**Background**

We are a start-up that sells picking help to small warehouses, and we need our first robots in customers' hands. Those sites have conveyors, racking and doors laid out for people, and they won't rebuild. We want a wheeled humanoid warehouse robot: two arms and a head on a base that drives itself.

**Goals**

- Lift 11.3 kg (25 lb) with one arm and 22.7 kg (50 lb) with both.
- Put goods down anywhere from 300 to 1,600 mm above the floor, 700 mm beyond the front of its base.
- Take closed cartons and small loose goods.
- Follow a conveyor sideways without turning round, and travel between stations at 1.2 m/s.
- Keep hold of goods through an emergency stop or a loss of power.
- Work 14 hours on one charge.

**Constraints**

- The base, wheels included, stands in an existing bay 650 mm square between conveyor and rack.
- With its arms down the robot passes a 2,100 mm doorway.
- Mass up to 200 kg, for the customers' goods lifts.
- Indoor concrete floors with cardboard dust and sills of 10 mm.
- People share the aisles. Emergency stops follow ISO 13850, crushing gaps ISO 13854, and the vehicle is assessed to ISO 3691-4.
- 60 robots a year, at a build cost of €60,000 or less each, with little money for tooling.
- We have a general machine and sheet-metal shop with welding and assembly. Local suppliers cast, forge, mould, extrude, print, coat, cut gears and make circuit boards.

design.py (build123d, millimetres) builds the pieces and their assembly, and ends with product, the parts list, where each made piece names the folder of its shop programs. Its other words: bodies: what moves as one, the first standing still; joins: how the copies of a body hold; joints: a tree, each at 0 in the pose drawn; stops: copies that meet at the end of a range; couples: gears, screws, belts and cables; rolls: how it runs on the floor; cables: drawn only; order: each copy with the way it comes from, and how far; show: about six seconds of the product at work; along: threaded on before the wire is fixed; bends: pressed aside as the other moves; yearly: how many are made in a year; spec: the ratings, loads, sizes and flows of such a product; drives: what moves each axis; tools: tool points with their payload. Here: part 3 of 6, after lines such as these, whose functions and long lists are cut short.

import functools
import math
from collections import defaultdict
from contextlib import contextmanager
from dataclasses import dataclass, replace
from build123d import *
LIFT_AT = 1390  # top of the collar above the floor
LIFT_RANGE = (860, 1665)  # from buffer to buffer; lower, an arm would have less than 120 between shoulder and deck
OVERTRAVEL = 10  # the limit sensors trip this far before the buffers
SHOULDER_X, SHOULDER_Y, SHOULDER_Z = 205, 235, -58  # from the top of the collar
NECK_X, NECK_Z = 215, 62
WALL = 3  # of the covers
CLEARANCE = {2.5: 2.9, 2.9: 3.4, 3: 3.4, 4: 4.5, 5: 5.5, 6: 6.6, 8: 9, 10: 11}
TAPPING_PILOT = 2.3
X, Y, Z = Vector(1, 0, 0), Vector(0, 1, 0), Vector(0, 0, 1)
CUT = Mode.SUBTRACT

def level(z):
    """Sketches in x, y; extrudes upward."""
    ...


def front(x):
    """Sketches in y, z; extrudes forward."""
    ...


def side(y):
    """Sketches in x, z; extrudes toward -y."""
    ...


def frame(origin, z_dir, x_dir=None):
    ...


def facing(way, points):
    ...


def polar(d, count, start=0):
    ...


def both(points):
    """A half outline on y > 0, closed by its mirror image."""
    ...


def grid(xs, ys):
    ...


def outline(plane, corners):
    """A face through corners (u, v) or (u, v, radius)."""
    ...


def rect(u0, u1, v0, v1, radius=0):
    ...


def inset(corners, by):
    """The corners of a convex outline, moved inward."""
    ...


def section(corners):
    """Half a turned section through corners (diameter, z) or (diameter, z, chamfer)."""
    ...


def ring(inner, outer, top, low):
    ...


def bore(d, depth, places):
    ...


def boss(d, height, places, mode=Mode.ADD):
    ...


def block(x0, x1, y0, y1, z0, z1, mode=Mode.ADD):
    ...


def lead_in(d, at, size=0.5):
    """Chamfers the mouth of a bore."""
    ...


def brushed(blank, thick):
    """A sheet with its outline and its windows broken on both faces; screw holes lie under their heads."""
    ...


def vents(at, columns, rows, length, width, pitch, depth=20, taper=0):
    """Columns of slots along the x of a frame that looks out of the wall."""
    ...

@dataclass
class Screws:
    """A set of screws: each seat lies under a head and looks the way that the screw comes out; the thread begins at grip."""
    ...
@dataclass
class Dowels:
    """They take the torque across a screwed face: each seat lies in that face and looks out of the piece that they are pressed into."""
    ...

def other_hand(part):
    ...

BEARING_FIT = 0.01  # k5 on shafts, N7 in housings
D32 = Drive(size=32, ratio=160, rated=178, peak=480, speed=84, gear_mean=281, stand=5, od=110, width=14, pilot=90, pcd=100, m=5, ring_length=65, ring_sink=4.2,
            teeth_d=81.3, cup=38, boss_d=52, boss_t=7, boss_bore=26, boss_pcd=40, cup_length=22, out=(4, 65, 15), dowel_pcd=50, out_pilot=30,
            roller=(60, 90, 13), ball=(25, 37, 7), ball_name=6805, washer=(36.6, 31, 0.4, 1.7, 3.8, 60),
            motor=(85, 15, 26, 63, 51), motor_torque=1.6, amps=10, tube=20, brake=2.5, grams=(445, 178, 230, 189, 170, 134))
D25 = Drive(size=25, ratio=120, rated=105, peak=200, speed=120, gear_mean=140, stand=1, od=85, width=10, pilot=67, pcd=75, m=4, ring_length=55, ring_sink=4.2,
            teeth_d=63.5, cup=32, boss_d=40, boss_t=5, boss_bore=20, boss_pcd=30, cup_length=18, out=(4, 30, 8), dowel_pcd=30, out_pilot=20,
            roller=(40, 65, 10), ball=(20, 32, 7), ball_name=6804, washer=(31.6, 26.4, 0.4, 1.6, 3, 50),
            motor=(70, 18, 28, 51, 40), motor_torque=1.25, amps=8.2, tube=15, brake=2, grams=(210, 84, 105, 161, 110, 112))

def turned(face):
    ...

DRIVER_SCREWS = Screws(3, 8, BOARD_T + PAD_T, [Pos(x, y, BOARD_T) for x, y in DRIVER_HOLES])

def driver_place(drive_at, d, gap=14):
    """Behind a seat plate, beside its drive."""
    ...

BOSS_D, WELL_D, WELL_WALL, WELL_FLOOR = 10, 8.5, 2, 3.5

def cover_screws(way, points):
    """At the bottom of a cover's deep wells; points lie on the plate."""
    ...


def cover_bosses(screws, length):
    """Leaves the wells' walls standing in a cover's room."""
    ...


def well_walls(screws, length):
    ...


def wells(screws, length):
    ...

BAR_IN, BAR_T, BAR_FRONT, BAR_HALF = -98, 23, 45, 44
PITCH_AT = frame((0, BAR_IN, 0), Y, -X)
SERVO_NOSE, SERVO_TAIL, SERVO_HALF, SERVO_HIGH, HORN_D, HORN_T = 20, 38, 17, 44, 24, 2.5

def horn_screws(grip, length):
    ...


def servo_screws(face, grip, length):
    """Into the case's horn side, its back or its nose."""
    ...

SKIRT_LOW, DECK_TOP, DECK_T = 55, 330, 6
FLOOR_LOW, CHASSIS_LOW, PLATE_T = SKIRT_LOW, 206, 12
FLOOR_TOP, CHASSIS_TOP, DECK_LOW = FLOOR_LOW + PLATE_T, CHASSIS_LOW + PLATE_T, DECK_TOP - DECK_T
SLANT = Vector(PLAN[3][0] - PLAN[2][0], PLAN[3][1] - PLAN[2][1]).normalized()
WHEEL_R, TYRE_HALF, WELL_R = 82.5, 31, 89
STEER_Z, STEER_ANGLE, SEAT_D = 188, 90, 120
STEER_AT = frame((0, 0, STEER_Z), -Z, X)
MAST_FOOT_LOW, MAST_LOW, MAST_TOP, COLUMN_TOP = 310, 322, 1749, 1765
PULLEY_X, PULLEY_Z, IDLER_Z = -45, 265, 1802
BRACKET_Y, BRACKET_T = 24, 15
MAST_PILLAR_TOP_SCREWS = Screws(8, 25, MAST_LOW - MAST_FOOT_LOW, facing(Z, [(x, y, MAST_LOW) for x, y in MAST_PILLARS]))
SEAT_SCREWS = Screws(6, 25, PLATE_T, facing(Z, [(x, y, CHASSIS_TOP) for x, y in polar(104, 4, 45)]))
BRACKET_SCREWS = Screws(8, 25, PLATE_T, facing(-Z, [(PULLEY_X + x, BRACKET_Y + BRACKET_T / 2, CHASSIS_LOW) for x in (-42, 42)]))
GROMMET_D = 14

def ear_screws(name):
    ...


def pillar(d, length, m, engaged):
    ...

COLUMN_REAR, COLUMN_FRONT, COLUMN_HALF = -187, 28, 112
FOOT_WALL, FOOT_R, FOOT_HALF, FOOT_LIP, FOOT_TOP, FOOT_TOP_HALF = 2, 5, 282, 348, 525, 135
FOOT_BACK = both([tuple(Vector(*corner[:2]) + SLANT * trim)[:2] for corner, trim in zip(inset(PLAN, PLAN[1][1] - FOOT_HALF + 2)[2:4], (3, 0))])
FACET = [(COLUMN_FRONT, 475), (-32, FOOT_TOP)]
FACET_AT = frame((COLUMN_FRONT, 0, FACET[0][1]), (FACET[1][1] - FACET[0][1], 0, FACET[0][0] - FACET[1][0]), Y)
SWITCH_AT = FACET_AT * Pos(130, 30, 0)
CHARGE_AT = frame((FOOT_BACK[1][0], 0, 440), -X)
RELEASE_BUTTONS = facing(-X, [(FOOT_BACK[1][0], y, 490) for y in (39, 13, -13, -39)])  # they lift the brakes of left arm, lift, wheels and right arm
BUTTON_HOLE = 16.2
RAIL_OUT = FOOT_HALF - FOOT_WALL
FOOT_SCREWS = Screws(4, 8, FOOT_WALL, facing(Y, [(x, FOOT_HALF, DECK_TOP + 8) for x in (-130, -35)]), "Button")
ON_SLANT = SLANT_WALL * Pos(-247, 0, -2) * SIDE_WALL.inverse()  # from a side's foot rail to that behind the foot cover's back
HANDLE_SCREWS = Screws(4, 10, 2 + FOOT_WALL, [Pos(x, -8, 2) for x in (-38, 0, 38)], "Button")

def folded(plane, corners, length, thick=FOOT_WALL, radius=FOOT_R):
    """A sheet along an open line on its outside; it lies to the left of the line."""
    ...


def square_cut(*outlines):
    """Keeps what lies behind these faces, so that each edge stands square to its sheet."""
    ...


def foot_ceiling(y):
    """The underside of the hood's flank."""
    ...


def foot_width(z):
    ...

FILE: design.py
def make_foot_back():
    start, top = Vector(*FOOT_BACK[0]), FOOT_TOP - FOOT_WALL
    along = lambda y: (y - start.Y) / SLANT.Y
    knee = foot_width(top - 3)
    slope = outline(Plane(start, x_dir=SLANT, z_dir=(SLANT.Y, -SLANT.X, 0)), [(-1, foot_ceiling(start.Y - SLANT.Y)), (along(knee), top - 3), (along(knee) + 6, top), (along(knee) + 6, top + 1), (-1, top + 1)])
    with BuildPart() as back:
        folded(level(DECK_TOP), FOOT_BACK, top - DECK_TOP)
        extrude([slope, slope.mirror(Plane.XZ)], 4, both=True, mode=CUT)
        bore(24.4, FOOT_WALL, [CHARGE_AT])
        bore(BUTTON_HOLE, FOOT_WALL, RELEASE_BUTTONS)
        FOOT_SCREWS.moved(ON_SLANT).clear()
        FOOT_SCREWS.moved(ON_SLANT).mirrored().clear()
    return brushed(back.part, FOOT_WALL)


def make_foot_front_left():
    knee = FACET[0][1]
    inner, low = COLUMN_HALF + 1, foot_width(knee + 2)
    rise = math.dist(*FACET) * (FOOT_TOP - FOOT_WALL - 3 - knee) / (FOOT_TOP - knee)
    wall = [(inner, DECK_TOP), (RAIL_OUT, DECK_TOP), (RAIL_OUT, FOOT_LIP - 3), (foot_width(FOOT_LIP), FOOT_LIP), (foot_width(knee - 3), knee - 3), (inner, knee - 3)]
    facet = [(inner, -6), (low, -6), (low, 3), (foot_width(FOOT_TOP - FOOT_WALL - 3), rise), (inner, rise)]
    with BuildPart() as part:
        folded(side(FOOT_HALF), [(COLUMN_FRONT, DECK_TOP), *FACET], FOOT_HALF)
        square_cut(outline(front(COLUMN_FRONT), wall), outline(Plane(FACET_AT), facet))
        extrude(outline(Plane(SWITCH_AT), rect(-6.5, 6.5, -14, 14)), -FOOT_WALL, mode=CUT)
    return brushed(part.part, FOOT_WALL)


def make_foot_front_right():
    return other_hand(make_foot_front_left())


def make_handle_nut():
    with BuildPart() as nut:
        extrude(outline(level(0), polar(7 / math.cos(math.pi / 6), 6)), 3.2)
        boss(4, 3.2, [Location()], CUT)
    return nut.part


def make_handle():
    """A sprung chest handle, folded down."""
    with BuildPart() as handle:
        extrude(outline(level(0), rect(-51, 51, -22, 22, 4)), 2)
        boss(11, 96, [frame((-48, 14, 6.5), X)])
        extrude(outline(level(3.5), rect(-59, 59, -58, 17, 12)), 6)
        extrude(outline(level(3.5), rect(-53, 53, -52, 11, 6)), 6, mode=CUT)
        HANDLE_SCREWS.clear()
    return handle.part


def make_handle_grip():
    with BuildPart() as grip:
        extrude(outline(front(-46), rect(-64, -46, 0.2, 15, 7)), 92)
        block(-46, 46, -58, -52, 3.5, 9.5, CUT)
    return grip.part


def make_power_switch():
    with BuildPart() as switch:
        extrude(outline(level(0), rect(-8, 8, -16, 16, 2)), 2)
        block(-6.5, 6.5, -14, 14, -20, 0)
        extrude(outline(front(-5), [(-11, 2), (11, 2), (11, 6), (0, 3.5), (-11, 3.5)]), 10)
    return switch.part


def make_charge_socket():
    return turned(section([(0, -6), (18, -6), (18, 3), (30, 3, 1), (30, 0), (24, 0), (24, -28, 1), (0, -28)]))


def make_release_button():
    """Its face lies under its collar's edge, so that nothing presses it by chance."""
    return turned(section([(0, 0.5), (13, 0.5), (13, 2), (19, 2, 0.8), (19, 0), (16, 0), (16, -24), (0, -24)]))


def make_socket_nut():
    return turned(ring(24, 30, -FOOT_WALL, -FOOT_WALL - 4))


# Wheel module, about its steering axis; the axle lies along y.
FORK_IN, LEG_T, BRIDGE_LOW, AXLE_FLATS, AXLE_LOW = 52, 18, 168, 12, WHEEL_R - 8
STEER_OUTPUT = D25.output_screws(9, 16).moved(STEER_AT)
LEG_SCREWS = Screws(6, 25, 13, facing(Z, [(x, FORK_IN + LEG_T / 2, BRIDGE_LOW + 13) for x in (-11, 11)]))
AXLE_CAP_SCREWS = Screws(4, 25, 17, facing(-Z, [(x, FORK_IN + LEG_T / 2, AXLE_LOW - 17) for x in (-11, 11)]))
SLIP_RING_SCREWS = D25.rear_screws(3, 25)
SLIP_RING_D, SLIP_RING_HIGH = 56, 28


def make_steering_seat():
    with BuildPart() as seat:
        revolve(section([(0, CHASSIS_LOW), (SEAT_D, CHASSIS_LOW, 0.5), (SEAT_D, CHASSIS_LOW - D25.plate, 1), (0, CHASSIS_LOW - D25.plate)]), Axis.Z)
        D25.cut_seat(STEER_AT)
        SEAT_SCREWS.tap(through=D25.plate)
    return seat.part


def make_fork_bridge():
    out = FORK_IN + LEG_T
    with BuildPart() as bridge:
        extrude(outline(level(BRIDGE_LOW), both([(-20, out, 4), (20, out, 4), (28, 14, 30)])[:3] + [(28, -14, 30), (20, -out, 4), (-20, -out, 4), (-28, -14, 30), (-28, 14, 30)]), STEER_Z - BRIDGE_LOW)
        D25.cut_pilot(STEER_AT, STEER_Z - BRIDGE_LOW)
        STEER_OUTPUT.clear(11)
        extrude(outline(level(BRIDGE_LOW), rect(-3.5, 3.5, 0, FORK_IN - 1, 3)), 7, mode=CUT)  # cable groove
        LEG_SCREWS.clear(7)
        LEG_SCREWS.mirrored().clear(7)
    return bridge.part


def axle_end(gap):
    half = AXLE_FLATS / 2 + gap
    return [(-half, AXLE_LOW), (half, AXLE_LOW), (half, WHEEL_R + 8, half), (-half, WHEEL_R + 8, half)]


def make_fork_leg():
    with BuildPart() as leg:
        extrude(outline(side(FORK_IN + LEG_T), [(-16, AXLE_LOW), (16, AXLE_LOW), (16, 105, 10), (20, 115, 10), (20, BRIDGE_LOW), (-20, BRIDGE_LOW), (-20, 115, 10), (-16, 105, 10)]), LEG_T)
        extrude(outline(side(FORK_IN + LEG_T), axle_end(0.03)), LEG_T, mode=CUT)
        bore(CLEARANCE[5], LEG_T, [frame((0, FORK_IN + LEG_T, 143), Y)])  # for the tie that holds the motor's lead
        LEG_SCREWS.tap()
        AXLE_CAP_SCREWS.tap()
    return leg.part


def make_axle_cap():
    with BuildPart() as cap:
        extrude(outline(level(AXLE_LOW - 21), rect(-16, 16, FORK_IN, FORK_IN + LEG_T, 3)), 21)
        AXLE_CAP_SCREWS.clear(4)
    return cap.part


AXLE_AT = frame((0, 0, WHEEL_R), Y)


def make_hub_motor_stator():
    with BuildPart() as stator:
        with Locations(AXLE_AT):
            add(turned(section([(0, FORK_IN), (22, FORK_IN), (22, 22), (104, 22), (104, -22), (22, -22), (22, -FORK_IN), (0, -FORK_IN)])))
        extrude([outline(side(y), axle_end(0)) for y in (FORK_IN + LEG_T - 2, -FORK_IN)], LEG_T - 2)
    return stator.part


def make_hub_motor_rotor():
    return turned(section([(22.1, 40), (46, 40, 2), (58, 33), (112, 28), (122, 30), (122, -30), (112, -28), (58, -33), (46, -40, 2), (22.1, -40), (22.1, -22.1), (105, -22.1), (105, 22.1), (22.1, 22.1)]))


def make_tyre():
    return turned(outline(Plane.XZ, [(61, 30), (WHEEL_R, TYRE_HALF, 14), (WHEEL_R, -TYRE_HALF, 14), (61, -30)]))


def make_slip_ring_case():
    top = D25.end
    with BuildPart() as case:
        revolve(section([(D25.tube + 0.2, top), (D25.body_d, top), (D25.body_d, top - 3), (SLIP_RING_D, top - 3), (SLIP_RING_D, top - SLIP_RING_HIGH, 1), (0, top - SLIP_RING_HIGH),
                         (0, top - 12), (D25.tube + 0.2, top - 12)]), Axis.Z)
        block(D25.body_d / 2 - 11, D25.body_d / 2, 3, 19, top - 3, top, CUT)
        SLIP_RING_SCREWS.clear()
    return case.part


def make_slip_ring_rotor():
    top, plug = D25.end, D25.tube - 2 - 0.05
    return turned(section([(7, top + 8), (plug, top + 8, 0.5), (plug, top), (D25.tube, top), (D25.tube, top - 11.9), (0, top - 11.9), (0, top - 5), (7, top - 5)]))


# ---------------------------------------------------------------- column and lift
COVER_T, PANEL_T, PANEL_HALF, FLANGE_Y = 2, 2.5, 80, 50
COVER_FRONT = COLUMN_FRONT - PANEL_T
COLUMN_OUTLINE = both([(COLUMN_REAR, COLUMN_HALF, 6), (COVER_FRONT, COLUMN_HALF, 6)])
SLOT_Y, SLOT_W, SLOT_TOP = 30, 11.5, 1705  # open under the deck, so that the panel draws out upward past the torso
FINGER_GAP = 25  # ISO 13854: what stays between carriage and slot end
RIB_W, RIB_T, RIB_WALL, RIB_LOW, RIB_TOP = 30, 10, 1.5, MAST_LOW + 1, COLUMN_TOP - 5
MAST_REAR, MAST_FRONT, MAST_IN, MAST_OUT, MAST_WALL, RAIL_WALL, MAST_PORT_D, PORT_IN = -120, -30, 28, 88, 3, 8, 6.8, 7
MAST_PORTS = [(x, s * y) for x, y in grid((MAST_REAR + PORT_IN, MAST_FRONT - PORT_IN), (MAST_IN + PORT_IN, MAST_OUT - PORT_IN)) for s in (1, -1)]
RAIL_Y, RAIL_LOW, RAIL_HOLES, RAIL_PITCH = 58, 340, 24, 60  # size 20 profile rail
RAIL_LENGTH = (RAIL_HOLES - 1) * RAIL_PITCH + 20
RAIL_HALF, BLOCK_HALF, CARRIAGE_T, BLOCKS_Z, BUFFER_HIGH = 10, 22, 12, (-335, 0), 25
BUFFER_POST = 135  # under each lower buffer
CARRIAGE_LOW, CARRIAGE_TOP = MAST_LOW + BUFFER_POST + BUFFER_HIGH - LIFT_RANGE[0], MAST_TOP - BUFFER_HIGH - LIFT_RANGE[1]
BELT_W, BELT_PITCH, BELT_TEETH = 30, 8, 24  # 8M
BELT_R = BELT_PITCH * BELT_TEETH / (2 * math.pi)
BELT_LAND, BELT_BACK, BELT_TOOTH = BELT_R - 0.7, BELT_R + 1.5, 3.3
TORSO_REAR, TORSO_PLATE_T, TORSO_PLATE_TOP = 32, 20, 12
LIFT_MOTOR_AT = frame((PULLEY_X, BRACKET_Y + BRACKET_T, PULLEY_Z), -Y)
PULLEY_BEARING, PULLEY_BEARING_NAME = (20, 42, 12), 6004
# The pulley's bore, 20 F7, slides onto the gearbox's shaft, 20 k6. A key DIN 6885 6 x 6 x 32 turns it (40 MPa, 115 at the peak); one set screw bears on the key, one on the shaft.
PULLEY_AT, PULLEY_BORE, LIFT_SHAFT_D, KEY_W, KEY_TOP, KEYWAY_W, KEYWAY_TOP = Pos(0, 0, BRACKET_Y + BRACKET_T), 20.03, PULLEY_BEARING[0] + BEARING_FIT, 6, 12.5, 6.05, 12.8
PULLEY_SCREWS = Screws(5, 12, 0, [frame(way * (tip + 12), way) for way, tip in ((X, KEY_TOP), (Y, LIFT_SHAFT_D / 2))], "Set")
PULLEY_BEARING_AT = frame((PULLEY_X, -BRACKET_Y - BRACKET_T, PULLEY_Z), Y)  # takes two thirds of the belt's 2600 N off the gearbox
MAST_FOOT_SCREWS = Screws(8, 30, MAST_LOW - MAST_FOOT_LOW, facing(-Z, [(x, y, MAST_FOOT_LOW) for x, y in MAST_PORTS if abs(y) > 60 or x < -100 or y < 0]))
MAST_HEAD_SCREWS = Screws(8, 30, COLUMN_TOP - MAST_TOP, facing(Z, [(x, y, COLUMN_TOP) for x, y in MAST_PORTS if abs(y) > 60]))
RAIL_SCREWS = Screws(5, 16, 9, facing(X, [(MAST_FRONT + 9, 0, RAIL_LOW + 10 + k * RAIL_PITCH) for k in range(RAIL_HOLES)]))
BLOCK_SCREWS = Screws(5, 12, 6.5, facing(X, [(6.5, y, z) for y, z in grid((-16, 16), (-18, 18))]))
BLOCKS = [Pos(0, y, z) for y, z in grid((-RAIL_Y, RAIL_Y), BLOCKS_Z)]
BLOCK_DOWELS = Dowels(4, 12, facing(-X, [(0, RAIL_Y - BLOCK_HALF - 2, z + 10) for z in BLOCKS_Z]))  # the left rail's blocks lie against them
GEARBOX_SCREWS = Screws(6, 25, BRACKET_T, [LIFT_MOTOR_AT * Pos(x, y, BRACKET_T) for x, y in polar(70, 4, 45)], "Button")
CHEEK_Y, CHEEK_T = 21, 12
IDLER_CHEEK_SCREWS = Screws(6, 20, 9, facing(-Z, [(PULLEY_X + x, CHEEK_Y + CHEEK_T / 2, COLUMN_TOP - 9) for x in (-20, 20)]))
IDLER_AT, AXLE_D, TAKE_UP, CHEEK_TOP = frame((PULLEY_X, 0, IDLER_Z), Y), 12, 6, IDLER_Z + 24
AXLE_END = CHEEK_Y + CHEEK_T + 1
# The take-up screws draw the belt to 1300 N a run, more than the 1050 that it lifts at most, so that no run goes slack; the tight one has 1700, and the cords break at 12000.
TAKE_UP_SCREWS = Screws(6, 30, CHEEK_TOP - IDLER_Z - AXLE_D / 2, facing(Z, [(PULLEY_X, CHEEK_Y + CHEEK_T / 2, CHEEK_TOP)]))
CLAMP_LOW, CLAMP_TOP, CLAMP_BACK = -284, -156, PULLEY_X + BELT_BACK  # eight teeth of each end
CLAMP_SCREWS = Screws(5, 30, 6.5 - CLAMP_BACK + 2.2, facing(X, [(6.5, y, CLAMP_LOW + z) for y, z in grid((-20, 20), range(16, 128, 32))]))
BLADE_T, BLADE_HALF, BLADES_Z = 10, 25, (-133, -15)
BLADES = [Pos(0, y, z) for y, z in grid((-SLOT_Y, SLOT_Y), BLADES_Z)]
BLADE_SCREWS = Screws(5, 45, 34, facing(X, [(CARRIAGE_T + 34, 0, z) for z in (-15, 15)]))
BLADE_DOWELS = Dowels(6, 40, [frame((CARRIAGE_T, 0, 0), X)], 10)  # each carries its blade, and goes on into the torso plate
COVER_SCREWS = Screws(4, 10, COVER_T, [frame(p, way) for z in (MAST_FOOT_LOW + 6, MAST_TOP + 8) for p, way in (((-160, COLUMN_HALF, z), Y), ((-15, COLUMN_HALF, z), Y), ((COLUMN_REAR, 70, z), -X))], "Button")
PANEL_SCREWS = Screws(3, 6, PANEL_T, facing(X, [(COLUMN_FRONT, 64, 420 + 290 * k) for k in range(5)]), "Button")
RIB_AT = Pos(COVER_FRONT - RIB_T / 2, 0)
RIB_SCREW = Screws(2.9, 9.5, PANEL_T, [frame((COLUMN_FRONT, 0, SLOT_TOP + 30), X)], "Tapping")
BUMPER_LOW = LIFT_RANGE[1] + TORSO_PLATE_TOP + 8 + FINGER_GAP  # the back shells' edge stands 8 over the torso plate
BUMPER_SCREWS = Screws(5, 18, 8, [frame((COVER_FRONT - COVER_T + 8, 92, MAST_TOP + 8), X)])
BUMPER_LOW_SCREWS = Screws(3, 10, 6.5, [frame((COVER_FRONT + 6.5, 92, BUMPER_LOW + 16), X)])
CAP_SCREWS = cover_screws(Z, [(-80, y, COLUMN_TOP) for y in (-58, 58)])
CAP_ROWS = [(0, 0), (14, 0.5), (32, 4), (52, 11), (72, 21), (90, 33), (105, 46), (114, 58)]  # height, inset
BUFFER_POSTS = [Pos(6, y, MAST_LOW) for y in (-50, 50)]
BUFFER_POST_SCREWS = Screws(8, 25, MAST_LOW - MAST_FOOT_LOW, facing(-Z, [(6, y, MAST_FOOT_LOW) for y in (-50, 50)]))
BUFFERS = [at * Pos(0, 0, BUFFER_POST) for at in BUFFER_POSTS]
TOP_BUFFERS = facing(-Z, [(6, y, MAST_TOP) for y in (-50, 50)])
SENSOR_SCREWS = Screws(3, 12, 8, facing(-Y, [(x, -MAST_OUT - 8, 0) for x in (-70, -58)]))  # on the right, where no cable moves
FLAG = (-130, -70)
MOMENT_SENSORS = [frame((MAST_REAR, y, 400), -X, Z) for y in (-72, 72)]
SENSOR_WAY = Pos(MAST_REAR - 8, -MAST_OUT - 10, MAST_LOW)
# The torso's six cables rise behind the mast, turn over an anchor at half height and hang side by side in a drag chain, which an arm of the carriage leads.
LOOP_D, LOOP_PITCH, LOOP_COUNT = 7, 7.3, 6
LOOPS = [(k - (LOOP_COUNT - 1) / 2) * LOOP_PITCH for k in range(LOOP_COUNT)]
CHAIN_X, CHAIN_IN, CHAIN_W, CHAIN_HIGH, CHAIN_R, CHAIN_LINK, CHAIN_LINKS = -152, 50, 58, 19, 48, 20, 33
CHAIN_ARM_Y, CHAIN_ARM_T, CHAIN_END_Z, GUARD_Z, GUARD_HALF = 101, 4, -165, -74, 27
ANCHOR_Y, ANCHOR_T, ANCHOR_HIGH = CHAIN_ARM_Y - CHAIN_HIGH - 2 * CHAIN_R, 34, 24
ANCHOR_Z = sum(LIFT_RANGE) / 2 + CHAIN_END_Z
ANCHORS = [Pos(0, 0, z) for z in (ANCHOR_Z, 430)]
ANCHOR_SCREWS = Screws(4, 12, MAST_WALL, facing(X, [(MAST_REAR + MAST_WALL, ANCHOR_Y - 6, z) for z in (6, ANCHOR_HIGH - 6)]))
FIXED_END_AT, MOVING_END_AT = frame((CHAIN_X, ANCHOR_Y, 0), Y, -X), frame((CHAIN_X, CHAIN_ARM_Y, CHAIN_END_Z), -Y, X)
CHAIN_END_SCREWS = Screws(4, 8, 3, [Pos(x, ANCHOR_HIGH / 2, 3) for x in (-15, 15)], "Button")
ANCHOR_CLAMP_AT, ARM_CLAMP_AT = frame((CHAIN_X, ANCHOR_Y - ANCHOR_T, ANCHOR_HIGH / 2), -Y, X), frame((-60, CHAIN_ARM_Y, GUARD_Z), -Y, Z)
CABLE_CLAMP_SCREWS = Screws(3, 12, 8, [Pos(x, 0, 8) for x in (-27, 27)], "Button")
CHAIN_ARM_SCREWS = Screws(4, 12, CHAIN_ARM_T, facing(Y, [(CARRIAGE_T / 2, CHAIN_ARM_Y + CHAIN_ARM_T, GUARD_Z + z) for z in (-25, 0, 25)]), "Button")
SENSORS_Z = (LIFT_RANGE[0] + OVERTRAVEL + FLAG[0], LIFT_RANGE[1] - OVERTRAVEL + FLAG[1])


def column_plate(low, thick):
    with BuildPart() as plate:
        extrude(outline(level(low), inset(COLUMN_OUTLINE, COVER_T)), thick)
        extrude(outline(level(low), rect(PULLEY_X - 39, PULLEY_X + 39, -19.5, 19.5, 6)), thick, mode=CUT)  # the belt passes
    return plate.part

def make_mast_foot():
    with BuildPart() as foot:
        add(column_plate(MAST_FOOT_LOW, MAST_LOW - MAST_FOOT_LOW))
        extrude(outline(level(MAST_FOOT_LOW), rect(CHAIN_X - 25, CHAIN_X + 25, -60, 60, 6)), 12, mode=CUT)  # cable way
        bore(GROMMET_D, MAST_LOW - MAST_FOOT_LOW, [SENSOR_WAY])
        MAST_FOOT_SCREWS.clear()
        MAST_PILLAR_TOP_SCREWS.clear()
        BUFFER_POST_SCREWS.clear()
        for screws in (COVER_SCREWS, COVER_SCREWS.mirrored()):
            screws.tap()
    return foot.part


def make_mast_head():
    with BuildPart() as head:
        add(column_plate(MAST_TOP, COLUMN_TOP - MAST_TOP))
        extrude(outline(level(MAST_TOP), rect(-164, -128, -80, 80, 8)), 16, mode=CUT)
        extrude(outline(level(MAST_TOP), rect(COVER_FRONT - RIB_T - 1.5, 40, -RIB_W / 2 - 4, RIB_W / 2 + 4, 4)), 16, mode=CUT)  # the panel's rib passes
        MAST_HEAD_SCREWS.clear()
        bore(8, COLUMN_TOP - MAST_TOP, TOP_BUFFERS)  # M8
        for screws in (IDLER_CHEEK_SCREWS, IDLER_CHEEK_SCREWS.mirrored()):
            screws.clear(7)
        for screws in (COVER_SCREWS, COVER_SCREWS.mirrored(), BUMPER_SCREWS, BUMPER_SCREWS.mirrored(), CAP_SCREWS):
            screws.tap()
    return head.part


MAST_OUTLINE = both([(MAST_REAR, MAST_OUT, 3), (MAST_FRONT, MAST_OUT, 3), (MAST_FRONT, MAST_IN, 3), (MAST_REAR + MAST_WALL, MAST_IN, 3)])
# Both rails' seats and this shoulder are milled in one set-up. The left rail lies against it; the right one is set parallel by running the carriage along.
DATUM_Y, DATUM_HIGH = RAIL_Y + RAIL_HALF, 3
MAST_OUTLINE[2:2] = [(MAST_FRONT + x, DATUM_Y + y, r) for x, y, r in ((0, 5, 1), (DATUM_HIGH, 5, 1), (DATUM_HIGH, 0, 0), (0, 0, 0))]


def mast_chamber(s):
    """Hollow between the four screw ports; the front wall takes the rail's screws."""
    x0, x1, y0, y1, port = MAST_REAR + MAST_WALL, MAST_FRONT - RAIL_WALL, MAST_IN + MAST_WALL, MAST_OUT - MAST_WALL, 2 * PORT_IN
    xa, xb, ya, yb = MAST_REAR + port, MAST_FRONT - port, MAST_IN + port, MAST_OUT - port
    return [(x, s * y, 2) for x, y in ((x0, ya), (xa, ya), (xa, y0), (xb, y0), (xb, ya), (x1, ya), (x1, yb), (xb, yb), (xb, y1), (xa, y1), (xa, yb), (x0, yb))]


def make_mast():
    with BuildPart() as mast:
        extrude(outline(level(MAST_LOW), MAST_OUTLINE), MAST_TOP - MAST_LOW)
        extrude([outline(level(MAST_LOW), mast_chamber(s)) for s in (1, -1)], MAST_TOP - MAST_LOW, mode=CUT)
        boss(MAST_PORT_D, MAST_TOP - MAST_LOW, [Pos(x, y, MAST_LOW) for x, y in MAST_PORTS], CUT)
        for screws in (MAST_FOOT_SCREWS, MAST_HEAD_SCREWS):
            screws.tap(through=20)
        for y in (-RAIL_Y, RAIL_Y):
            RAIL_SCREWS.moved(Pos(0, y)).tap(through=RAIL_WALL)
        for z in SENSORS_Z:
            SENSOR_SCREWS.moved(Pos(0, 0, z)).tap(through=MAST_WALL)
        for at in ANCHORS:
            ANCHOR_SCREWS.moved(at).clear()
    return mast.part


def rail_section(gap):
    half = RAIL_HALF + gap
    return [(MAST_FRONT + x, y) for x, y in both([(0, half), (5, half), (8, half - 2.7), (11, half - 2.7), (13.5, half), (17.5 + gap, half)])]


def make_lift_rail():
    with BuildPart() as rail:
        extrude(outline(level(RAIL_LOW), rail_section(0)), RAIL_LENGTH)
        RAIL_SCREWS.clear(9)
    return rail.part


def make_rail_block():
    with BuildPart() as carriage:
        block(MAST_FRONT + 4.6, 0, -BLOCK_HALF, BLOCK_HALF, -25.25, 25.25)
        block(MAST_FRONT + 4.6, -0.6, -21.5, 21.5, -38.75, 38.75)
        extrude(outline(level(-40), rail_section(0.03)), 80, mode=CUT)
        BLOCK_SCREWS.tap(through=6.5)
    return carriage.part


def make_carriage():
    with BuildPart() as plate:
        tab = lambda edge, tip, start, end: [(edge, start, 7), (tip, start, 4), (tip, end, 4), (edge, end, 7)]
        flag, lug = tab(-84, -MAST_OUT - 8, *FLAG[::-1]), tab(84, CHAIN_ARM_Y, GUARD_Z - 40, GUARD_Z + 40)  # for the limit sensors, and for the chain's arm
        notch, floor = SLOT_Y + 6, SLOT_TOP - FINGER_GAP - LIFT_RANGE[1]
        top = [(84, CARRIAGE_TOP, 10), (notch, CARRIAGE_TOP, 2), (notch, floor, 9)]
        extrude(outline(front(0), [(-84, CARRIAGE_LOW, 10), (84, CARRIAGE_LOW, 10), *lug, *top, *((-y, z, r) for y, z, r in reversed(top)), *flag]), CARRIAGE_T)
        extrude([outline(front(0), rect(-18, 18, z0, z1, 8)) for z0, z1 in ((-360, -292), (-140, -110))], CARRIAGE_T, mode=CUT)
        extrude(outline(front(0), rect(SLOT_Y - 6, SLOT_Y + 18, GUARD_Z - GUARD_HALF, GUARD_Z + GUARD_HALF, 6)), CARRIAGE_T, mode=CUT)  # cable way
        for at in BLOCKS:
            BLOCK_SCREWS.moved(at).clear(5.5)
        CLAMP_SCREWS.clear(5.5)
        for at in BLADES:
            BLADE_SCREWS.moved(at).tap(through=CARRIAGE_T)
            BLADE_DOWELS.moved(at).tight(through=CARRIAGE_T)
        BLOCK_DOWELS.tight(through=CARRIAGE_T)
        CHAIN_ARM_SCREWS.tap()
    return plate.part


def make_blade():
    """Reaches from the carriage through a slot of the column."""
    with BuildPart() as blade:
        block(CARRIAGE_T, TORSO_REAR, -BLADE_T / 2, BLADE_T / 2, -BLADE_HALF, BLADE_HALF)
        BLADE_SCREWS.clear()
        BLADE_DOWELS.loose(through=TORSO_REAR - CARRIAGE_T)
    return blade.part


def make_clamp_block():
    with BuildPart() as clamp:
        extrude(outline(front(CLAMP_BACK), rect(-26, 26, CLAMP_LOW, CLAMP_TOP, 4)), -CLAMP_BACK)
        CLAMP_SCREWS.clear()
    return clamp.part


def make_belt_clamp():
    """A bought clamping plate for the belt's two ends; its teeth are left out"""
    face = CLAMP_BACK - 2.2
    with BuildPart() as clamp:
        block(face - 10, CLAMP_BACK, -26, 26, CLAMP_LOW, CLAMP_TOP)
        block(face - BELT_TOOTH, CLAMP_BACK, -BELT_W / 2 - 0.3, BELT_W / 2 + 0.3, CLAMP_LOW, CLAMP_TOP, CUT)
        CLAMP_SCREWS.clear()
        CLAMP_SCREWS.tap(through=10)
    return clamp.part


def make_lift_belt():
    """Sold by the metre: its ends meet in the clamp, and it is drawn closed"""
    span = IDLER_Z - PULLEY_Z
    loop = lambda r: rect(PULLEY_X - r, PULLEY_X + r, PULLEY_Z - r, IDLER_Z + r, r)
    rows = [PULLEY_Z + 36 + k * BELT_PITCH for k in range(int((span - 72) / BELT_PITCH))]
    tooth = lambda s, z: [(PULLEY_X + s * (BELT_LAND - depth), z + along) for along, depth in ((-2.6, 0), (-1.4, BELT_TOOTH), (1.4, BELT_TOOTH), (2.6, 0))]
    low, high = rect(PULLEY_X - BELT_LAND, PULLEY_X + BELT_LAND, PULLEY_Z - BELT_LAND, IDLER_Z + BELT_LAND, BELT_LAND)[:2], loop(BELT_LAND)[2:]
    inside = [*low, *(p for z in rows for p in tooth(1, z)), *high, *(p for z in reversed(rows) for p in reversed(tooth(-1, z)))]
    with BuildPart() as belt:
        extrude(outline(side(BELT_W / 2), loop(BELT_BACK)), BELT_W)
        extrude(outline(side(BELT_W / 2), inside), BELT_W, mode=CUT)
    return belt.part


def toothed_pulley(bore_d):
    with BuildPart() as pulley:
        revolve(section([(bore_d, 18), (68, 18), (68, 16.5), (2 * BELT_LAND, 16), (2 * BELT_LAND, -16), (68, -16.5), (68, -18), (bore_d, -18)]), Axis.Z)
        boss(5.4, 31, [Pos(x, y, -15.5) for x, y in polar(2 * BELT_LAND - 1.6, BELT_TEETH)], CUT)
    return pulley.part


def make_drive_pulley():
    with BuildPart() as pulley:
        add(toothed_pulley(PULLEY_BORE))
        block(0, KEYWAY_TOP, -KEYWAY_W / 2, KEYWAY_W / 2, -18, 18, CUT)
        PULLEY_SCREWS.tap(through=PULLEY_SCREWS.length + 1)
        boss(PULLEY_SCREWS.m, 10, PULLEY_SCREWS.seats, CUT)
    return pulley.part


def make_idler_pulley():
    with BuildPart() as pulley:
        add(toothed_pulley(17.06))
        bore(26.1, 20, [Pos(0, 0, 10)])
    return pulley.part


def make_idler_sleeve():
    end = CHEEK_Y - 0.2
    return turned(section([(AXLE_D + 0.2, end), (17, end), (17, 9.95), (26.04, 9.95), (26.04, -9.95), (17, -9.95), (17, -end), (AXLE_D + 0.2, -end)]))


def make_idler_axle():
    with BuildPart() as axle:
        Cylinder(AXLE_D / 2, 2 * AXLE_END)
        for screws in (TAKE_UP_SCREWS, TAKE_UP_SCREWS.mirrored()):
            screws.moved(IDLER_AT.inverse()).tap(through=AXLE_D)
    return axle.part


def make_idler_cheek():
    with BuildPart() as cheek:
        extrude(outline(side(CHEEK_Y + CHEEK_T), [(PULLEY_X - 30, COLUMN_TOP), (PULLEY_X + 30, COLUMN_TOP), (PULLEY_X + 30, COLUMN_TOP + 20, 8), (PULLEY_X + 14, CHEEK_TOP, 8),
                                                  (PULLEY_X - 14, CHEEK_TOP, 8), (PULLEY_X - 30, COLUMN_TOP + 20, 8)]), CHEEK_T)
        half = AXLE_D / 2 + 0.1
        extrude(outline(side(CHEEK_Y + CHEEK_T), rect(PULLEY_X - half, PULLEY_X + half, IDLER_Z - half - TAKE_UP, IDLER_Z + half + TAKE_UP, 3.5)), CHEEK_T, mode=CUT)
        TAKE_UP_SCREWS.clear()
        IDLER_CHEEK_SCREWS.tap()
    return cheek.part


def make_lift_bracket():
    with BuildPart() as bracket:
        extrude(outline(side(BRACKET_Y + BRACKET_T), [(PULLEY_X - 52, CHASSIS_TOP), (PULLEY_X + 52, CHASSIS_TOP), (PULLEY_X + 52, MAST_FOOT_LOW - 1, 10), (PULLEY_X - 52, MAST_FOOT_LOW - 1, 10)]), BRACKET_T)
        boss(60, 4, [LIFT_MOTOR_AT], CUT)
        boss(32, BRACKET_T, [LIFT_MOTOR_AT], CUT)
        lead_in(60, LIFT_MOTOR_AT * Rot(180, 0, 0))
        GEARBOX_SCREWS.clear()
        BRACKET_SCREWS.tap()
    return bracket.part


def make_bearing_plate():
    """Carries the pulley's shaft on its other side."""
    with BuildPart() as plate:
        extrude(outline(side(-BRACKET_Y), [(PULLEY_X - 52, CHASSIS_TOP), (PULLEY_X + 52, CHASSIS_TOP), (PULLEY_X + 52, CHASSIS_TOP + 24, 8), (PULLEY_X + 24, PULLEY_Z + 31, 16),
                                           (PULLEY_X - 24, PULLEY_Z + 31, 16), (PULLEY_X - 52, CHASSIS_TOP + 24, 8)]), BRACKET_T)
        boss(PULLEY_BEARING[1] - BEARING_FIT, PULLEY_BEARING[2], [PULLEY_BEARING_AT], CUT)
        boss(PULLEY_BEARING[1] - 6, BRACKET_T, [PULLEY_BEARING_AT], CUT)
        lead_in(PULLEY_BEARING[1] - BEARING_FIT, PULLEY_BEARING_AT * Rot(180, 0, 0))
        BRACKET_SCREWS.mirrored().tap()
    return plate.part


def make_lift_motor():
    """Its face lies on z = 0: 80 mm planetary gear, 60 pilot, four M6 on 70; then the servo with its brake and encoder."""
    with BuildPart() as motor:
        revolve(section([(20.06, 3), (60, 3, 0.5), (60, 0), (72, 0), (72, -90), (0, -90), (0, -30), (30.1, -30), (30.1, -20), (20.06, -20)]), Axis.Z)
        revolve(ring(72, 80, 0, -30), Axis.Z)
        extrude(outline(level(-230), rect(-35, 35, -40, 40, 8)), 140)
        GEARBOX_SCREWS.moved(LIFT_MOTOR_AT.inverse()).tap(through=12)
    return motor.part


def make_lift_motor_shaft():
    middle, seat = PULLEY_AT.position.Z, LIFT_SHAFT_D
    with BuildPart() as shaft:
        revolve(section([(0, 2 * middle), (seat, 2 * middle, 0.5), (seat, -20.05), (30.04, -20.05), (30.04, -29.95), (0, -29.95)]), Axis.Z)
        block(0, KEY_TOP, -KEY_W / 2, KEY_W / 2, middle - 16, middle + 16)  # its key
        bore(6, 16, [Pos(0, 0, 2 * middle)])  # DIN 332 DR M6: a screw in it draws the outer bearing on, so that no force goes through the gearbox
    return shaft.part


def make_buffer_post():
    """Holds a lower buffer up, so that an arm has room between shoulder and deck."""
    return pillar(25, BUFFER_POST, 8, 15)


def make_lift_buffer():
    return turned(section([(0, BUFFER_HIGH), (20, BUFFER_HIGH, 2), (25, 0), (8, 0), (8, -10), (0, -10)]))


def make_chain_anchor():
    with BuildPart() as anchor:
        extrude(outline(level(0), rect(CHAIN_X - 31, MAST_REAR, ANCHOR_Y - ANCHOR_T, ANCHOR_Y, 1)), ANCHOR_HIGH)
        for screws in (ANCHOR_SCREWS, CHAIN_END_SCREWS.moved(FIXED_END_AT), CABLE_CLAMP_SCREWS.moved(ANCHOR_CLAMP_AT)):
            screws.tap()
    return anchor.part


def make_chain_arm():
    rear, knee, top, low = CHAIN_X - CHAIN_W / 2, CHAIN_X + CHAIN_W / 2, GUARD_Z + 34, GUARD_Z - 34
    with BuildPart() as arm:
        extrude(outline(side(CHAIN_ARM_Y + CHAIN_ARM_T), [(rear, CHAIN_END_Z, 3), (knee, CHAIN_END_Z, 3), (knee, low, 20), (CARRIAGE_T, low, 3), (CARRIAGE_T, top, 3), (rear, top, 30)]), CHAIN_ARM_T)
        CHAIN_ARM_SCREWS.clear()
        for screws in (CHAIN_END_SCREWS.moved(MOVING_END_AT), CABLE_CLAMP_SCREWS.moved(ARM_CLAMP_AT)):
            screws.tap(through=CHAIN_ARM_T)
    return brushed(arm.part, CHAIN_ARM_T)


def make_chain_end():
    with BuildPart() as end:
        block(-CHAIN_W / 2, CHAIN_W / 2, -CHAIN_LINK, 0, 0, CHAIN_HIGH)
        block(-CHAIN_IN / 2, CHAIN_IN / 2, -CHAIN_LINK, 0, CHAIN_END_SCREWS.grip, CHAIN_HIGH - CHAIN_END_SCREWS.grip, CUT)
        block(-CHAIN_W / 2, CHAIN_W / 2, 0, ANCHOR_HIGH - 3, 0, CHAIN_END_SCREWS.grip)
        CHAIN_END_SCREWS.clear()
    return end.part


def make_cable_clamp():
    """Takes the pull of the six cables: each groove squeezes its jacket by 0.3."""
    half, ear, deep = LOOP_COUNT * LOOP_PITCH / 2 + 1.5, CABLE_CLAMP_SCREWS.grip, LOOP_D - 0.3
    with BuildPart() as clamp:
        extrude(outline(side(7), [(-31, 0), (31, 0), (31, ear, 1), (half, ear), (half, 10.5, 1), (-half, 10.5, 1), (-half, ear), (-31, ear, 1)]), 14)
        bore(LOOP_D, 14, facing(Y, [(x, 7, deep - LOOP_D / 2) for x in LOOPS]))
        block(LOOPS[0] - LOOP_PITCH / 2, LOOPS[-1] + LOOP_PITCH / 2, -7, 7, 0, deep - 1.5, CUT)
        CABLE_CLAMP_SCREWS.clear()
    return clamp.part


def make_moment_sensor():
    """Bonded to the mast's back near its foot, where the strain follows the moment of torso, arms and load."""
    with BuildPart() as sensor:
        extrude(outline(level(0), rect(-25, 25, -9, 9, 2)), 9)
    return sensor.part


def make_limit_sensor():
    with BuildPart() as sensor:
        block(-76, -1.5, -MAST_OUT - 8, -MAST_OUT, -6, 6)
        SENSOR_SCREWS.clear()
    return sensor.part


def make_column_cover_left():
    with BuildPart() as cover:
        extrude(outline(level(MAST_FOOT_LOW), COLUMN_OUTLINE), COLUMN_TOP - MAST_FOOT_LOW)
        extrude(outline(level(MAST_FOOT_LOW), inset(COLUMN_OUTLINE, COVER_T)), COLUMN_TOP - MAST_FOOT_LOW, mode=CUT)
        block(-200, 0, -120, 0.5, MAST_FOOT_LOW, COLUMN_TOP, CUT)
        block(0, 40, -120, FLANGE_Y, MAST_FOOT_LOW, COLUMN_TOP, CUT)
        COVER_SCREWS.clear()
        BUMPER_SCREWS.clear()
        PANEL_SCREWS.clinch(COVER_T)
        BUMPER_LOW_SCREWS.clinch(COVER_T)
    return brushed(cover.part, COVER_T)


def make_column_cover_right():
    return other_hand(make_column_cover_left())


def make_column_panel():
    with BuildPart() as panel:
        extrude(outline(front(COVER_FRONT), rect(-PANEL_HALF, PANEL_HALF, MAST_FOOT_LOW, COLUMN_TOP, 2)), PANEL_T)
        extrude(outline(front(COVER_FRONT), rect(-SLOT_Y - SLOT_W / 2, SLOT_Y + SLOT_W / 2, MAST_FOOT_LOW - 5, SLOT_TOP, 2)), PANEL_T, mode=CUT)
        PANEL_SCREWS.clear()
        PANEL_SCREWS.mirrored().clear()
        RIB_SCREW.clear()
    return brushed(panel.part, PANEL_T)


def make_column_strip():
    """Between the two slots."""
    with BuildPart() as strip:
        extrude(outline(front(COVER_FRONT), rect(SLOT_W / 2 - SLOT_Y, SLOT_Y - SLOT_W / 2, MAST_FOOT_LOW, SLOT_TOP - 0.5, 1)), PANEL_T)
    return brushed(strip.part, PANEL_T)


def slot_brush(guarded):
    """Its back is bonded behind the panel; its bristles close a slot, and part round what runs in it. They are drawn as one leaf"""
    tip, root, back = SLOT_Y - SLOT_W / 2, FLANGE_Y - 7, FLANGE_Y - 1
    with BuildPart() as brush:
        block(COVER_FRONT - 4, COVER_FRONT, root, back, DECK_TOP, SLOT_TOP)
        block(COVER_FRONT - 1.7, COVER_FRONT - 0.2, tip, root, DECK_TOP, SLOT_TOP)
        for z, half in [(z, BLADE_HALF) for z in BLADES_Z] + [(GUARD_Z, GUARD_HALF)] * guarded:
            block(CARRIAGE_T, COVER_FRONT, tip, SLOT_Y + BLADE_T / 2, LIFT_AT + z - half, LIFT_AT + z + half, CUT)
    return brush.part


def make_slot_brush_left():
    return slot_brush(True)


def make_slot_brush_right():
    return other_hand(slot_brush(False))


def make_panel_rib():
    """Stiffens the strip, and ties it to the panel."""
    with BuildPart() as rib:
        corners = rect(-RIB_T / 2, RIB_T / 2, -RIB_W / 2, RIB_W / 2)
        extrude(outline(level(RIB_LOW), corners), RIB_TOP - RIB_LOW)
        extrude(outline(level(RIB_LOW), inset(corners, RIB_WALL)), RIB_TOP - RIB_LOW, mode=CUT)
        bore(TAPPING_PILOT, RIB_WALL, RIB_SCREW.moved(RIB_AT.inverse()).at(PANEL_T))
    return rib.part


def make_bumper_left():
    with BuildPart() as bumper:
        extrude(outline(level(BUMPER_LOW), [(COVER_FRONT, 105), (COVER_FRONT, PANEL_HALF + 0.5), (COLUMN_FRONT + 0.3, PANEL_HALF + 0.5), (COLUMN_FRONT + 0.3, 70), (46, 70, 5), (46, 105, 5)]), COLUMN_TOP - BUMPER_LOW)
        extrude(outline(side(COLUMN_HALF), [(36, BUMPER_LOW), (47, BUMPER_LOW), (47, BUMPER_LOW + 11)]), COLUMN_HALF, mode=CUT)
        BUMPER_SCREWS.clear(20)
        BUMPER_LOW_SCREWS.clear(20)
    return bumper.part


def make_bumper_right():
    return other_hand(make_bumper_left())


def cap_skin(wall):
    corners = rect(COLUMN_REAR, COLUMN_FRONT, -COLUMN_HALF, COLUMN_HALF)
    with BuildPart() as skin:
        loft([outline(level(COLUMN_TOP + z - wall * (z / CAP_ROWS[-1][0]) ** 2), [(x, y, 9 + by / 8 - wall) for x, y, _ in inset(corners, by + wall)]) for z, by in CAP_ROWS])
        if wall:
            well_walls(CAP_SCREWS, 130)
    return skin.part


def make_column_cap():
    with BuildPart() as cap:
        add(cap_skin(0))
        add(cap_skin(WALL), mode=CUT)
        wells(CAP_SCREWS, 130)
    return cap.part


# ---------------------------------------------------------------- torso, in the carriage's frame: z = 0 is the top of the collar
TORSO_FRONT = TORSO_REAR + TORSO_PLATE_T
SHOULDER_AT = Pos(SHOULDER_X, SHOULDER_Y, SHOULDER_Z)
TORSO_DRIVE_AT = SHOULDER_AT * PITCH_AT
FLANK_OUT, FLANK_IN = SHOULDER_Y + BAR_IN + D32.plate_top, SHOULDER_Y + BAR_IN + D32.plate_low
FLANK_TOP, FLANK_LOW, FLANK_FRONT, YOKE_T = SHOULDER_Z + 60, SHOULDER_Z - 60, SHOULDER_X + 60, 8
COLLAR_T, COLLAR_R, COLLAR_HALF, COLLAR_REAR, COLLAR_LOW, PACK_TOP = 3, 7, 120, -198, -122, 217
COLLAR_SEAM, PACK_REAR, PACK_HALF = -170, -287, 55
CHEST_X, CHEST_HALF, TORSO_LOW, TORSO_TOP, TORSO_BACK_TOP = 290, 136, -138, 85, 20
TORSO_ROWS = [(TORSO_LOW, 262, 114), (-133, 278, 130), (-121, CHEST_X, CHEST_HALF), (-22, CHEST_X, CHEST_HALF), (-8, 285, CHEST_HALF), (18, 270, 135), (78, 231, 104), (TORSO_TOP, 221, 95)]  # z, front, half width
STOP_AT = frame((CHEST_X - 17, 0, -60), X)
REAR_STOP_AT, REAR_STOP_WELL = frame((PACK_REAR + 18, 0, 94), -X), 60  # a second button, out of the arms' and the load's way
FLANK_ROW = 125
FLANK_SCREWS = Screws(5, 20, 10, facing(-X, [(TORSO_FRONT - 10, FLANK_ROW, z) for z in (-108, -83, -58, -33, -8)]))
FLANK_DOWELS = Dowels(5, 12, facing(-X, [(TORSO_FRONT, FLANK_ROW, z) for z in (-95.5, -20.5)]))
YOKE_SCREWS = Screws(5, 16, YOKE_T, facing(Z, [(x, (FLANK_IN + FLANK_OUT) / 2, FLANK_TOP + YOKE_T) for x in (146, 168)]))
COLLAR_SCREWS = Screws(5, 12, COLLAR_T, facing(Y, [(TORSO_REAR + 5, COLLAR_HALF, z) for z in (-96, -20)]), "Button")
BACK_SHELL_SCREWS = Screws(3, 16, 10, [frame((90, 122, FLANK_TOP + 10), Z), frame((90, 122, FLANK_LOW - 10), -Z)])
CHEST_SCREWS = Screws(3, 16, 10, facing(X, [(FLANK_FRONT + 10, y, -30) for y in (-118, 118)]))
CHEST_LOW_SCREWS = Screws(2.9, 16, 6, facing(X, [(SHOULDER_X + 5.8, y, TORSO_LOW + 7) for y in (-100, 100)]), "Tapping")
DUCT_T, DUCT_Z, FLAT_D = 3.5, -58, 2  # the leads in the collar are flat
DUCT_SCREWS = Screws(3, 6, COLLAR_T, facing(Y, [(x, COLLAR_HALF, z) for x, z in ((-158, -110), (-158, -12), (-179, 45), (-179, 120), (-179, 195))]), "Button")
TORSO_DRIVER = driver_place(TORSO_DRIVE_AT, D32)
HUB_AT = frame((TORSO_FRONT, -12, GUARD_Z), X, Z)
PACK_MODULES = {"Computer": frame((COLLAR_REAR, 0, -10), -X, Z), "Router": frame((COLLAR_REAR, 0, 148), -X, Z)}
PACK_SCREWS = Screws(3, 10, 5, facing(-X, [(COLLAR_REAR - 5, y, z) for y, z in grid((-44, 44), (-111, 206))]))
MESH_X, MESH_Z, MESH_HALF, MESH_HIGH, MESH_T = -241, 109, 39, 98, 1  # the computer cover's two perforated panels
MESH_D, MESH = 3.5, [Pos(x, y, MESH_T) for x, y in grid(range(-30, 31, 5), range(-80, 81, 5))]
MESH_PANELS = [frame((MESH_X, s * (PACK_HALF - MESH_T), MESH_Z), s * Y) for s in (1, -1)]
MESH_SCREWS = Screws(2.9, 6.5, MESH_T, [Pos(x, y, MESH_T) for x, y in grid((5 - MESH_HALF, MESH_HALF - 5), (10 - MESH_HIGH, MESH_HIGH - 10))], "Tapping")
PAN_AT = Pos(NECK_X, 0, FLANK_TOP + HORN_T)
PAN_SERVO_SCREWS = servo_screws("top", 5, 8).moved(PAN_AT)
TILT_AT = frame((0, SERVO_HIGH / 2 + HORN_T, 0), Y, Z)
NECK_SPACER, NECK_T, NECK_BEND, HEAD_CABLE_X = 6.5, 5, 12.5, 152
PAN_HORN_AT = Pos(0, 0, FLANK_TOP + HORN_T - NECK_Z)
NECK_FOOT, NECK_BACK = PAN_HORN_AT.position.Z + NECK_SPACER, -SERVO_HIGH / 2 - NECK_T
NECK_PROFILE = [(NECK_BACK, SERVO_NOSE + 2), (NECK_BACK, NECK_FOOT), (14, NECK_FOOT)]
PAN_HORN_SCREWS = horn_screws(NECK_SPACER + NECK_T, 14)
TILT_SERVO_SCREWS = servo_screws("back", NECK_T, 8).moved(TILT_AT)
TILT_HORN_SCREWS = horn_screws(5, 8).moved(TILT_AT)


def guard_outline(y, half, by=0):
    return rect(y - half + by, y + half - by, GUARD_Z - GUARD_HALF + by, GUARD_Z + GUARD_HALF - by, half - by - 1)


def make_slot_guard():
    """Sleeves the six cables where they pass through the column's slot"""
    rear = COVER_FRONT - COVER_T
    with BuildPart() as guard:
        extrude(outline(front(TORSO_REAR), guard_outline(0, 7, 0.1)), TORSO_PLATE_T)
        extrude(outline(front(rear), guard_outline(0, 6, 1)), TORSO_REAR - rear)
        extrude(outline(front(rear), guard_outline(0, 6.8, 3)), TORSO_FRONT - rear, mode=CUT)
    return guard.part


def make_torso_plate():
    with BuildPart() as plate:
        corners = [(FLANK_OUT, TORSO_PLATE_TOP, 8), (FLANK_OUT, TORSO_LOW + 3, 14), (52, TORSO_LOW + 3, 8), (52, -160, 8)]
        extrude(outline(front(TORSO_REAR), [*corners, *((-y, z, r) for y, z, r in reversed(corners))]), TORSO_PLATE_T)
        for s in (1, -1):
            block(TORSO_REAR, TORSO_REAR + 10, *sorted((s * (COLLAR_HALF - COLLAR_T), s * 140)), -170, 20, CUT)  # rebate for the collar
            block(TORSO_REAR, TORSO_REAR + 10, *sorted((s * 80, s * 140)), -70, -46, CUT)  # cable way to the computer
            extrude(outline(front(TORSO_REAR), rect(*sorted((s * 48, s * 102)), -112, -12, 8)), TORSO_PLATE_T, mode=CUT)
        extrude(outline(front(TORSO_REAR), guard_outline(SLOT_Y, 7)), TORSO_PLATE_T, mode=CUT)
        for at in BLADES:
            BLADE_SCREWS.moved(at).clear(6)
            Dowels(BLADE_DOWELS.d, 2 * BLADE_DOWELS.depth, [at * frame((TORSO_REAR, 0, 0), X)]).loose()
        for screws in (FLANK_SCREWS, FLANK_SCREWS.mirrored()):
            screws.clear()
        for dowels in (FLANK_DOWELS, FLANK_DOWELS.moved(Pos(0, -2 * FLANK_ROW))):
            dowels.loose()
        for screws in (COLLAR_SCREWS, COLLAR_SCREWS.mirrored()):
            screws.tap()
        ear_screws("Torso hub").moved(HUB_AT).tap()
    return plate.part


def make_torso_flank_left():
    with BuildPart() as flank:
        extrude(outline(side(FLANK_OUT), [(TORSO_FRONT, FLANK_LOW), (FLANK_FRONT, FLANK_LOW, 22), (FLANK_FRONT, FLANK_TOP, 22), (TORSO_FRONT, FLANK_TOP)]), D32.plate)
        D32.cut_seat(TORSO_DRIVE_AT)
        FLANK_DOWELS.tight()
        for screws in (FLANK_SCREWS, YOKE_SCREWS, BACK_SHELL_SCREWS, CHEST_SCREWS, DRIVER_SCREWS.moved(TORSO_DRIVER)):
            screws.tap()
    return flank.part


def make_torso_flank_right():
    return other_hand(make_torso_flank_left())


def make_torso_yoke():
    with BuildPart() as yoke:
        extrude(outline(level(FLANK_TOP), both([(136, 129, 6), (180, 129, 6), (242, 30, 10)])), YOKE_T)
        bore(HORN_D + 2, YOKE_T, [Pos(NECK_X, 0, FLANK_TOP + YOKE_T)])
        bore(14, YOKE_T, [Pos(HEAD_CABLE_X, 0, FLANK_TOP + YOKE_T)])
        PAN_SERVO_SCREWS.clear(3)
        YOKE_SCREWS.clear()
        YOKE_SCREWS.mirrored().clear()
    return yoke.part


@functools.cache
def torso_skin(wall):
    rows = [(z + wall * ((z < -120) * (1, 0.7, 0.3)[min(k, 2)] - (z > 70)), x - wall * (1 + 0.2 * (z > -20)), half - wall) for k, (z, x, half) in enumerate(TORSO_ROWS)]
    top = TORSO_BACK_TOP - wall
    with BuildPart() as skin:
        loft([outline(level(z), [(0, -half), (x, -half, 25 - wall), (x, half, 25 - wall), (0, half)]) for z, x, half in rows], ruled=True)
        extrude(outline(side(150), [(-10, -150), (TORSO_FRONT + 0.5 - wall, -150), (TORSO_FRONT + 0.5 - wall, top), (120 + wall, top, 25), (200 + wall, 100 - wall / 2), (-10, 100)]), 300, mode=CUT)
    return skin.part


@functools.cache
def torso_shell():
    with BuildPart() as room:
        add(torso_skin(WALL))
        for screws in (BACK_SHELL_SCREWS, BACK_SHELL_SCREWS.mirrored(), CHEST_SCREWS):
            cover_bosses(screws, 40)
        boss(BOSS_D, 110, CHEST_LOW_SCREWS.at(22), CUT)
        extrude(outline(front(STOP_AT.position.X - WALL), rect(-36, 36, -96, -24, 15)), 30, mode=CUT)
    with BuildPart() as shell:
        add(torso_skin(0))
        add(room.part, mode=CUT)
        boss(D32.flange_d + 4, 300, [frame((SHOULDER_X, -150, SHOULDER_Z), Y)], CUT)
        extrude(outline(level(24), rect(NECK_X - 76, NECK_X + 47, -47, 47, 47)), 80, mode=CUT)
        extrude(outline(front(NECK_X), [(-46, 100), (-46, 16, 46), (46, 16, 46), (46, 100)]), 80, mode=CUT)
        for screws in (BACK_SHELL_SCREWS, BACK_SHELL_SCREWS.mirrored(), CHEST_SCREWS):
            screws.clear(30)
    return shell.part


def make_back_shell_left():
    with BuildPart() as shell:
        add(torso_shell())
        block(0, SHOULDER_X - 0.2, 0.2, 150, -150, 100, Mode.INTERSECT)
        CHEST_LOW_SCREWS.tap()
    return shell.part


def make_back_shell_right():
    return other_hand(make_back_shell_left())


def make_chest_shell():
    floor = STOP_AT.position.X
    with BuildPart() as shell:
        add(torso_shell())
        block(SHOULDER_X + 0.2, 300, -150, 150, -150, 100, Mode.INTERSECT)
        loft([outline(front(floor), rect(-25, 25, -85, -35, 12)), outline(front(CHEST_X + 1), rect(-33, 33, -93, -27, 14))], mode=CUT)
        bore(BUTTON_HOLE, WALL, [STOP_AT])
        boss(BOSS_D - 1, 1, CHEST_LOW_SCREWS.at(CHEST_LOW_SCREWS.grip))
        CHEST_LOW_SCREWS.clear(90)
        for y in (-68, 68):
            vents(frame((CHEST_X, y, -56), X, Y), 2, 6, 21, 3, 7.5, 10)
    return shell.part


def make_stop_button():
    return turned(section([(0, 22), (22, 22), (30, 18), (30, 10), (20, 8), (20, 0), (16, 0), (16, -32), (0, -32)]))


def make_stop_nut():
    return turned(section([(16, -WALL), (20, -WALL), (20, -WALL - 4), (16, -WALL - 4)]))

def make_collar_strap():
    """Runs beside the column, from the torso to the collar's back."""
    with BuildPart() as strap:
        extrude(outline(side(COLLAR_HALF), rect(COLLAR_SEAM, TORSO_REAR + 9.8, COLLAR_LOW, 0)), COLLAR_T)
        COLLAR_SCREWS.clear()
        DUCT_SCREWS.clear()
    return brushed(strap.part, COLLAR_T)
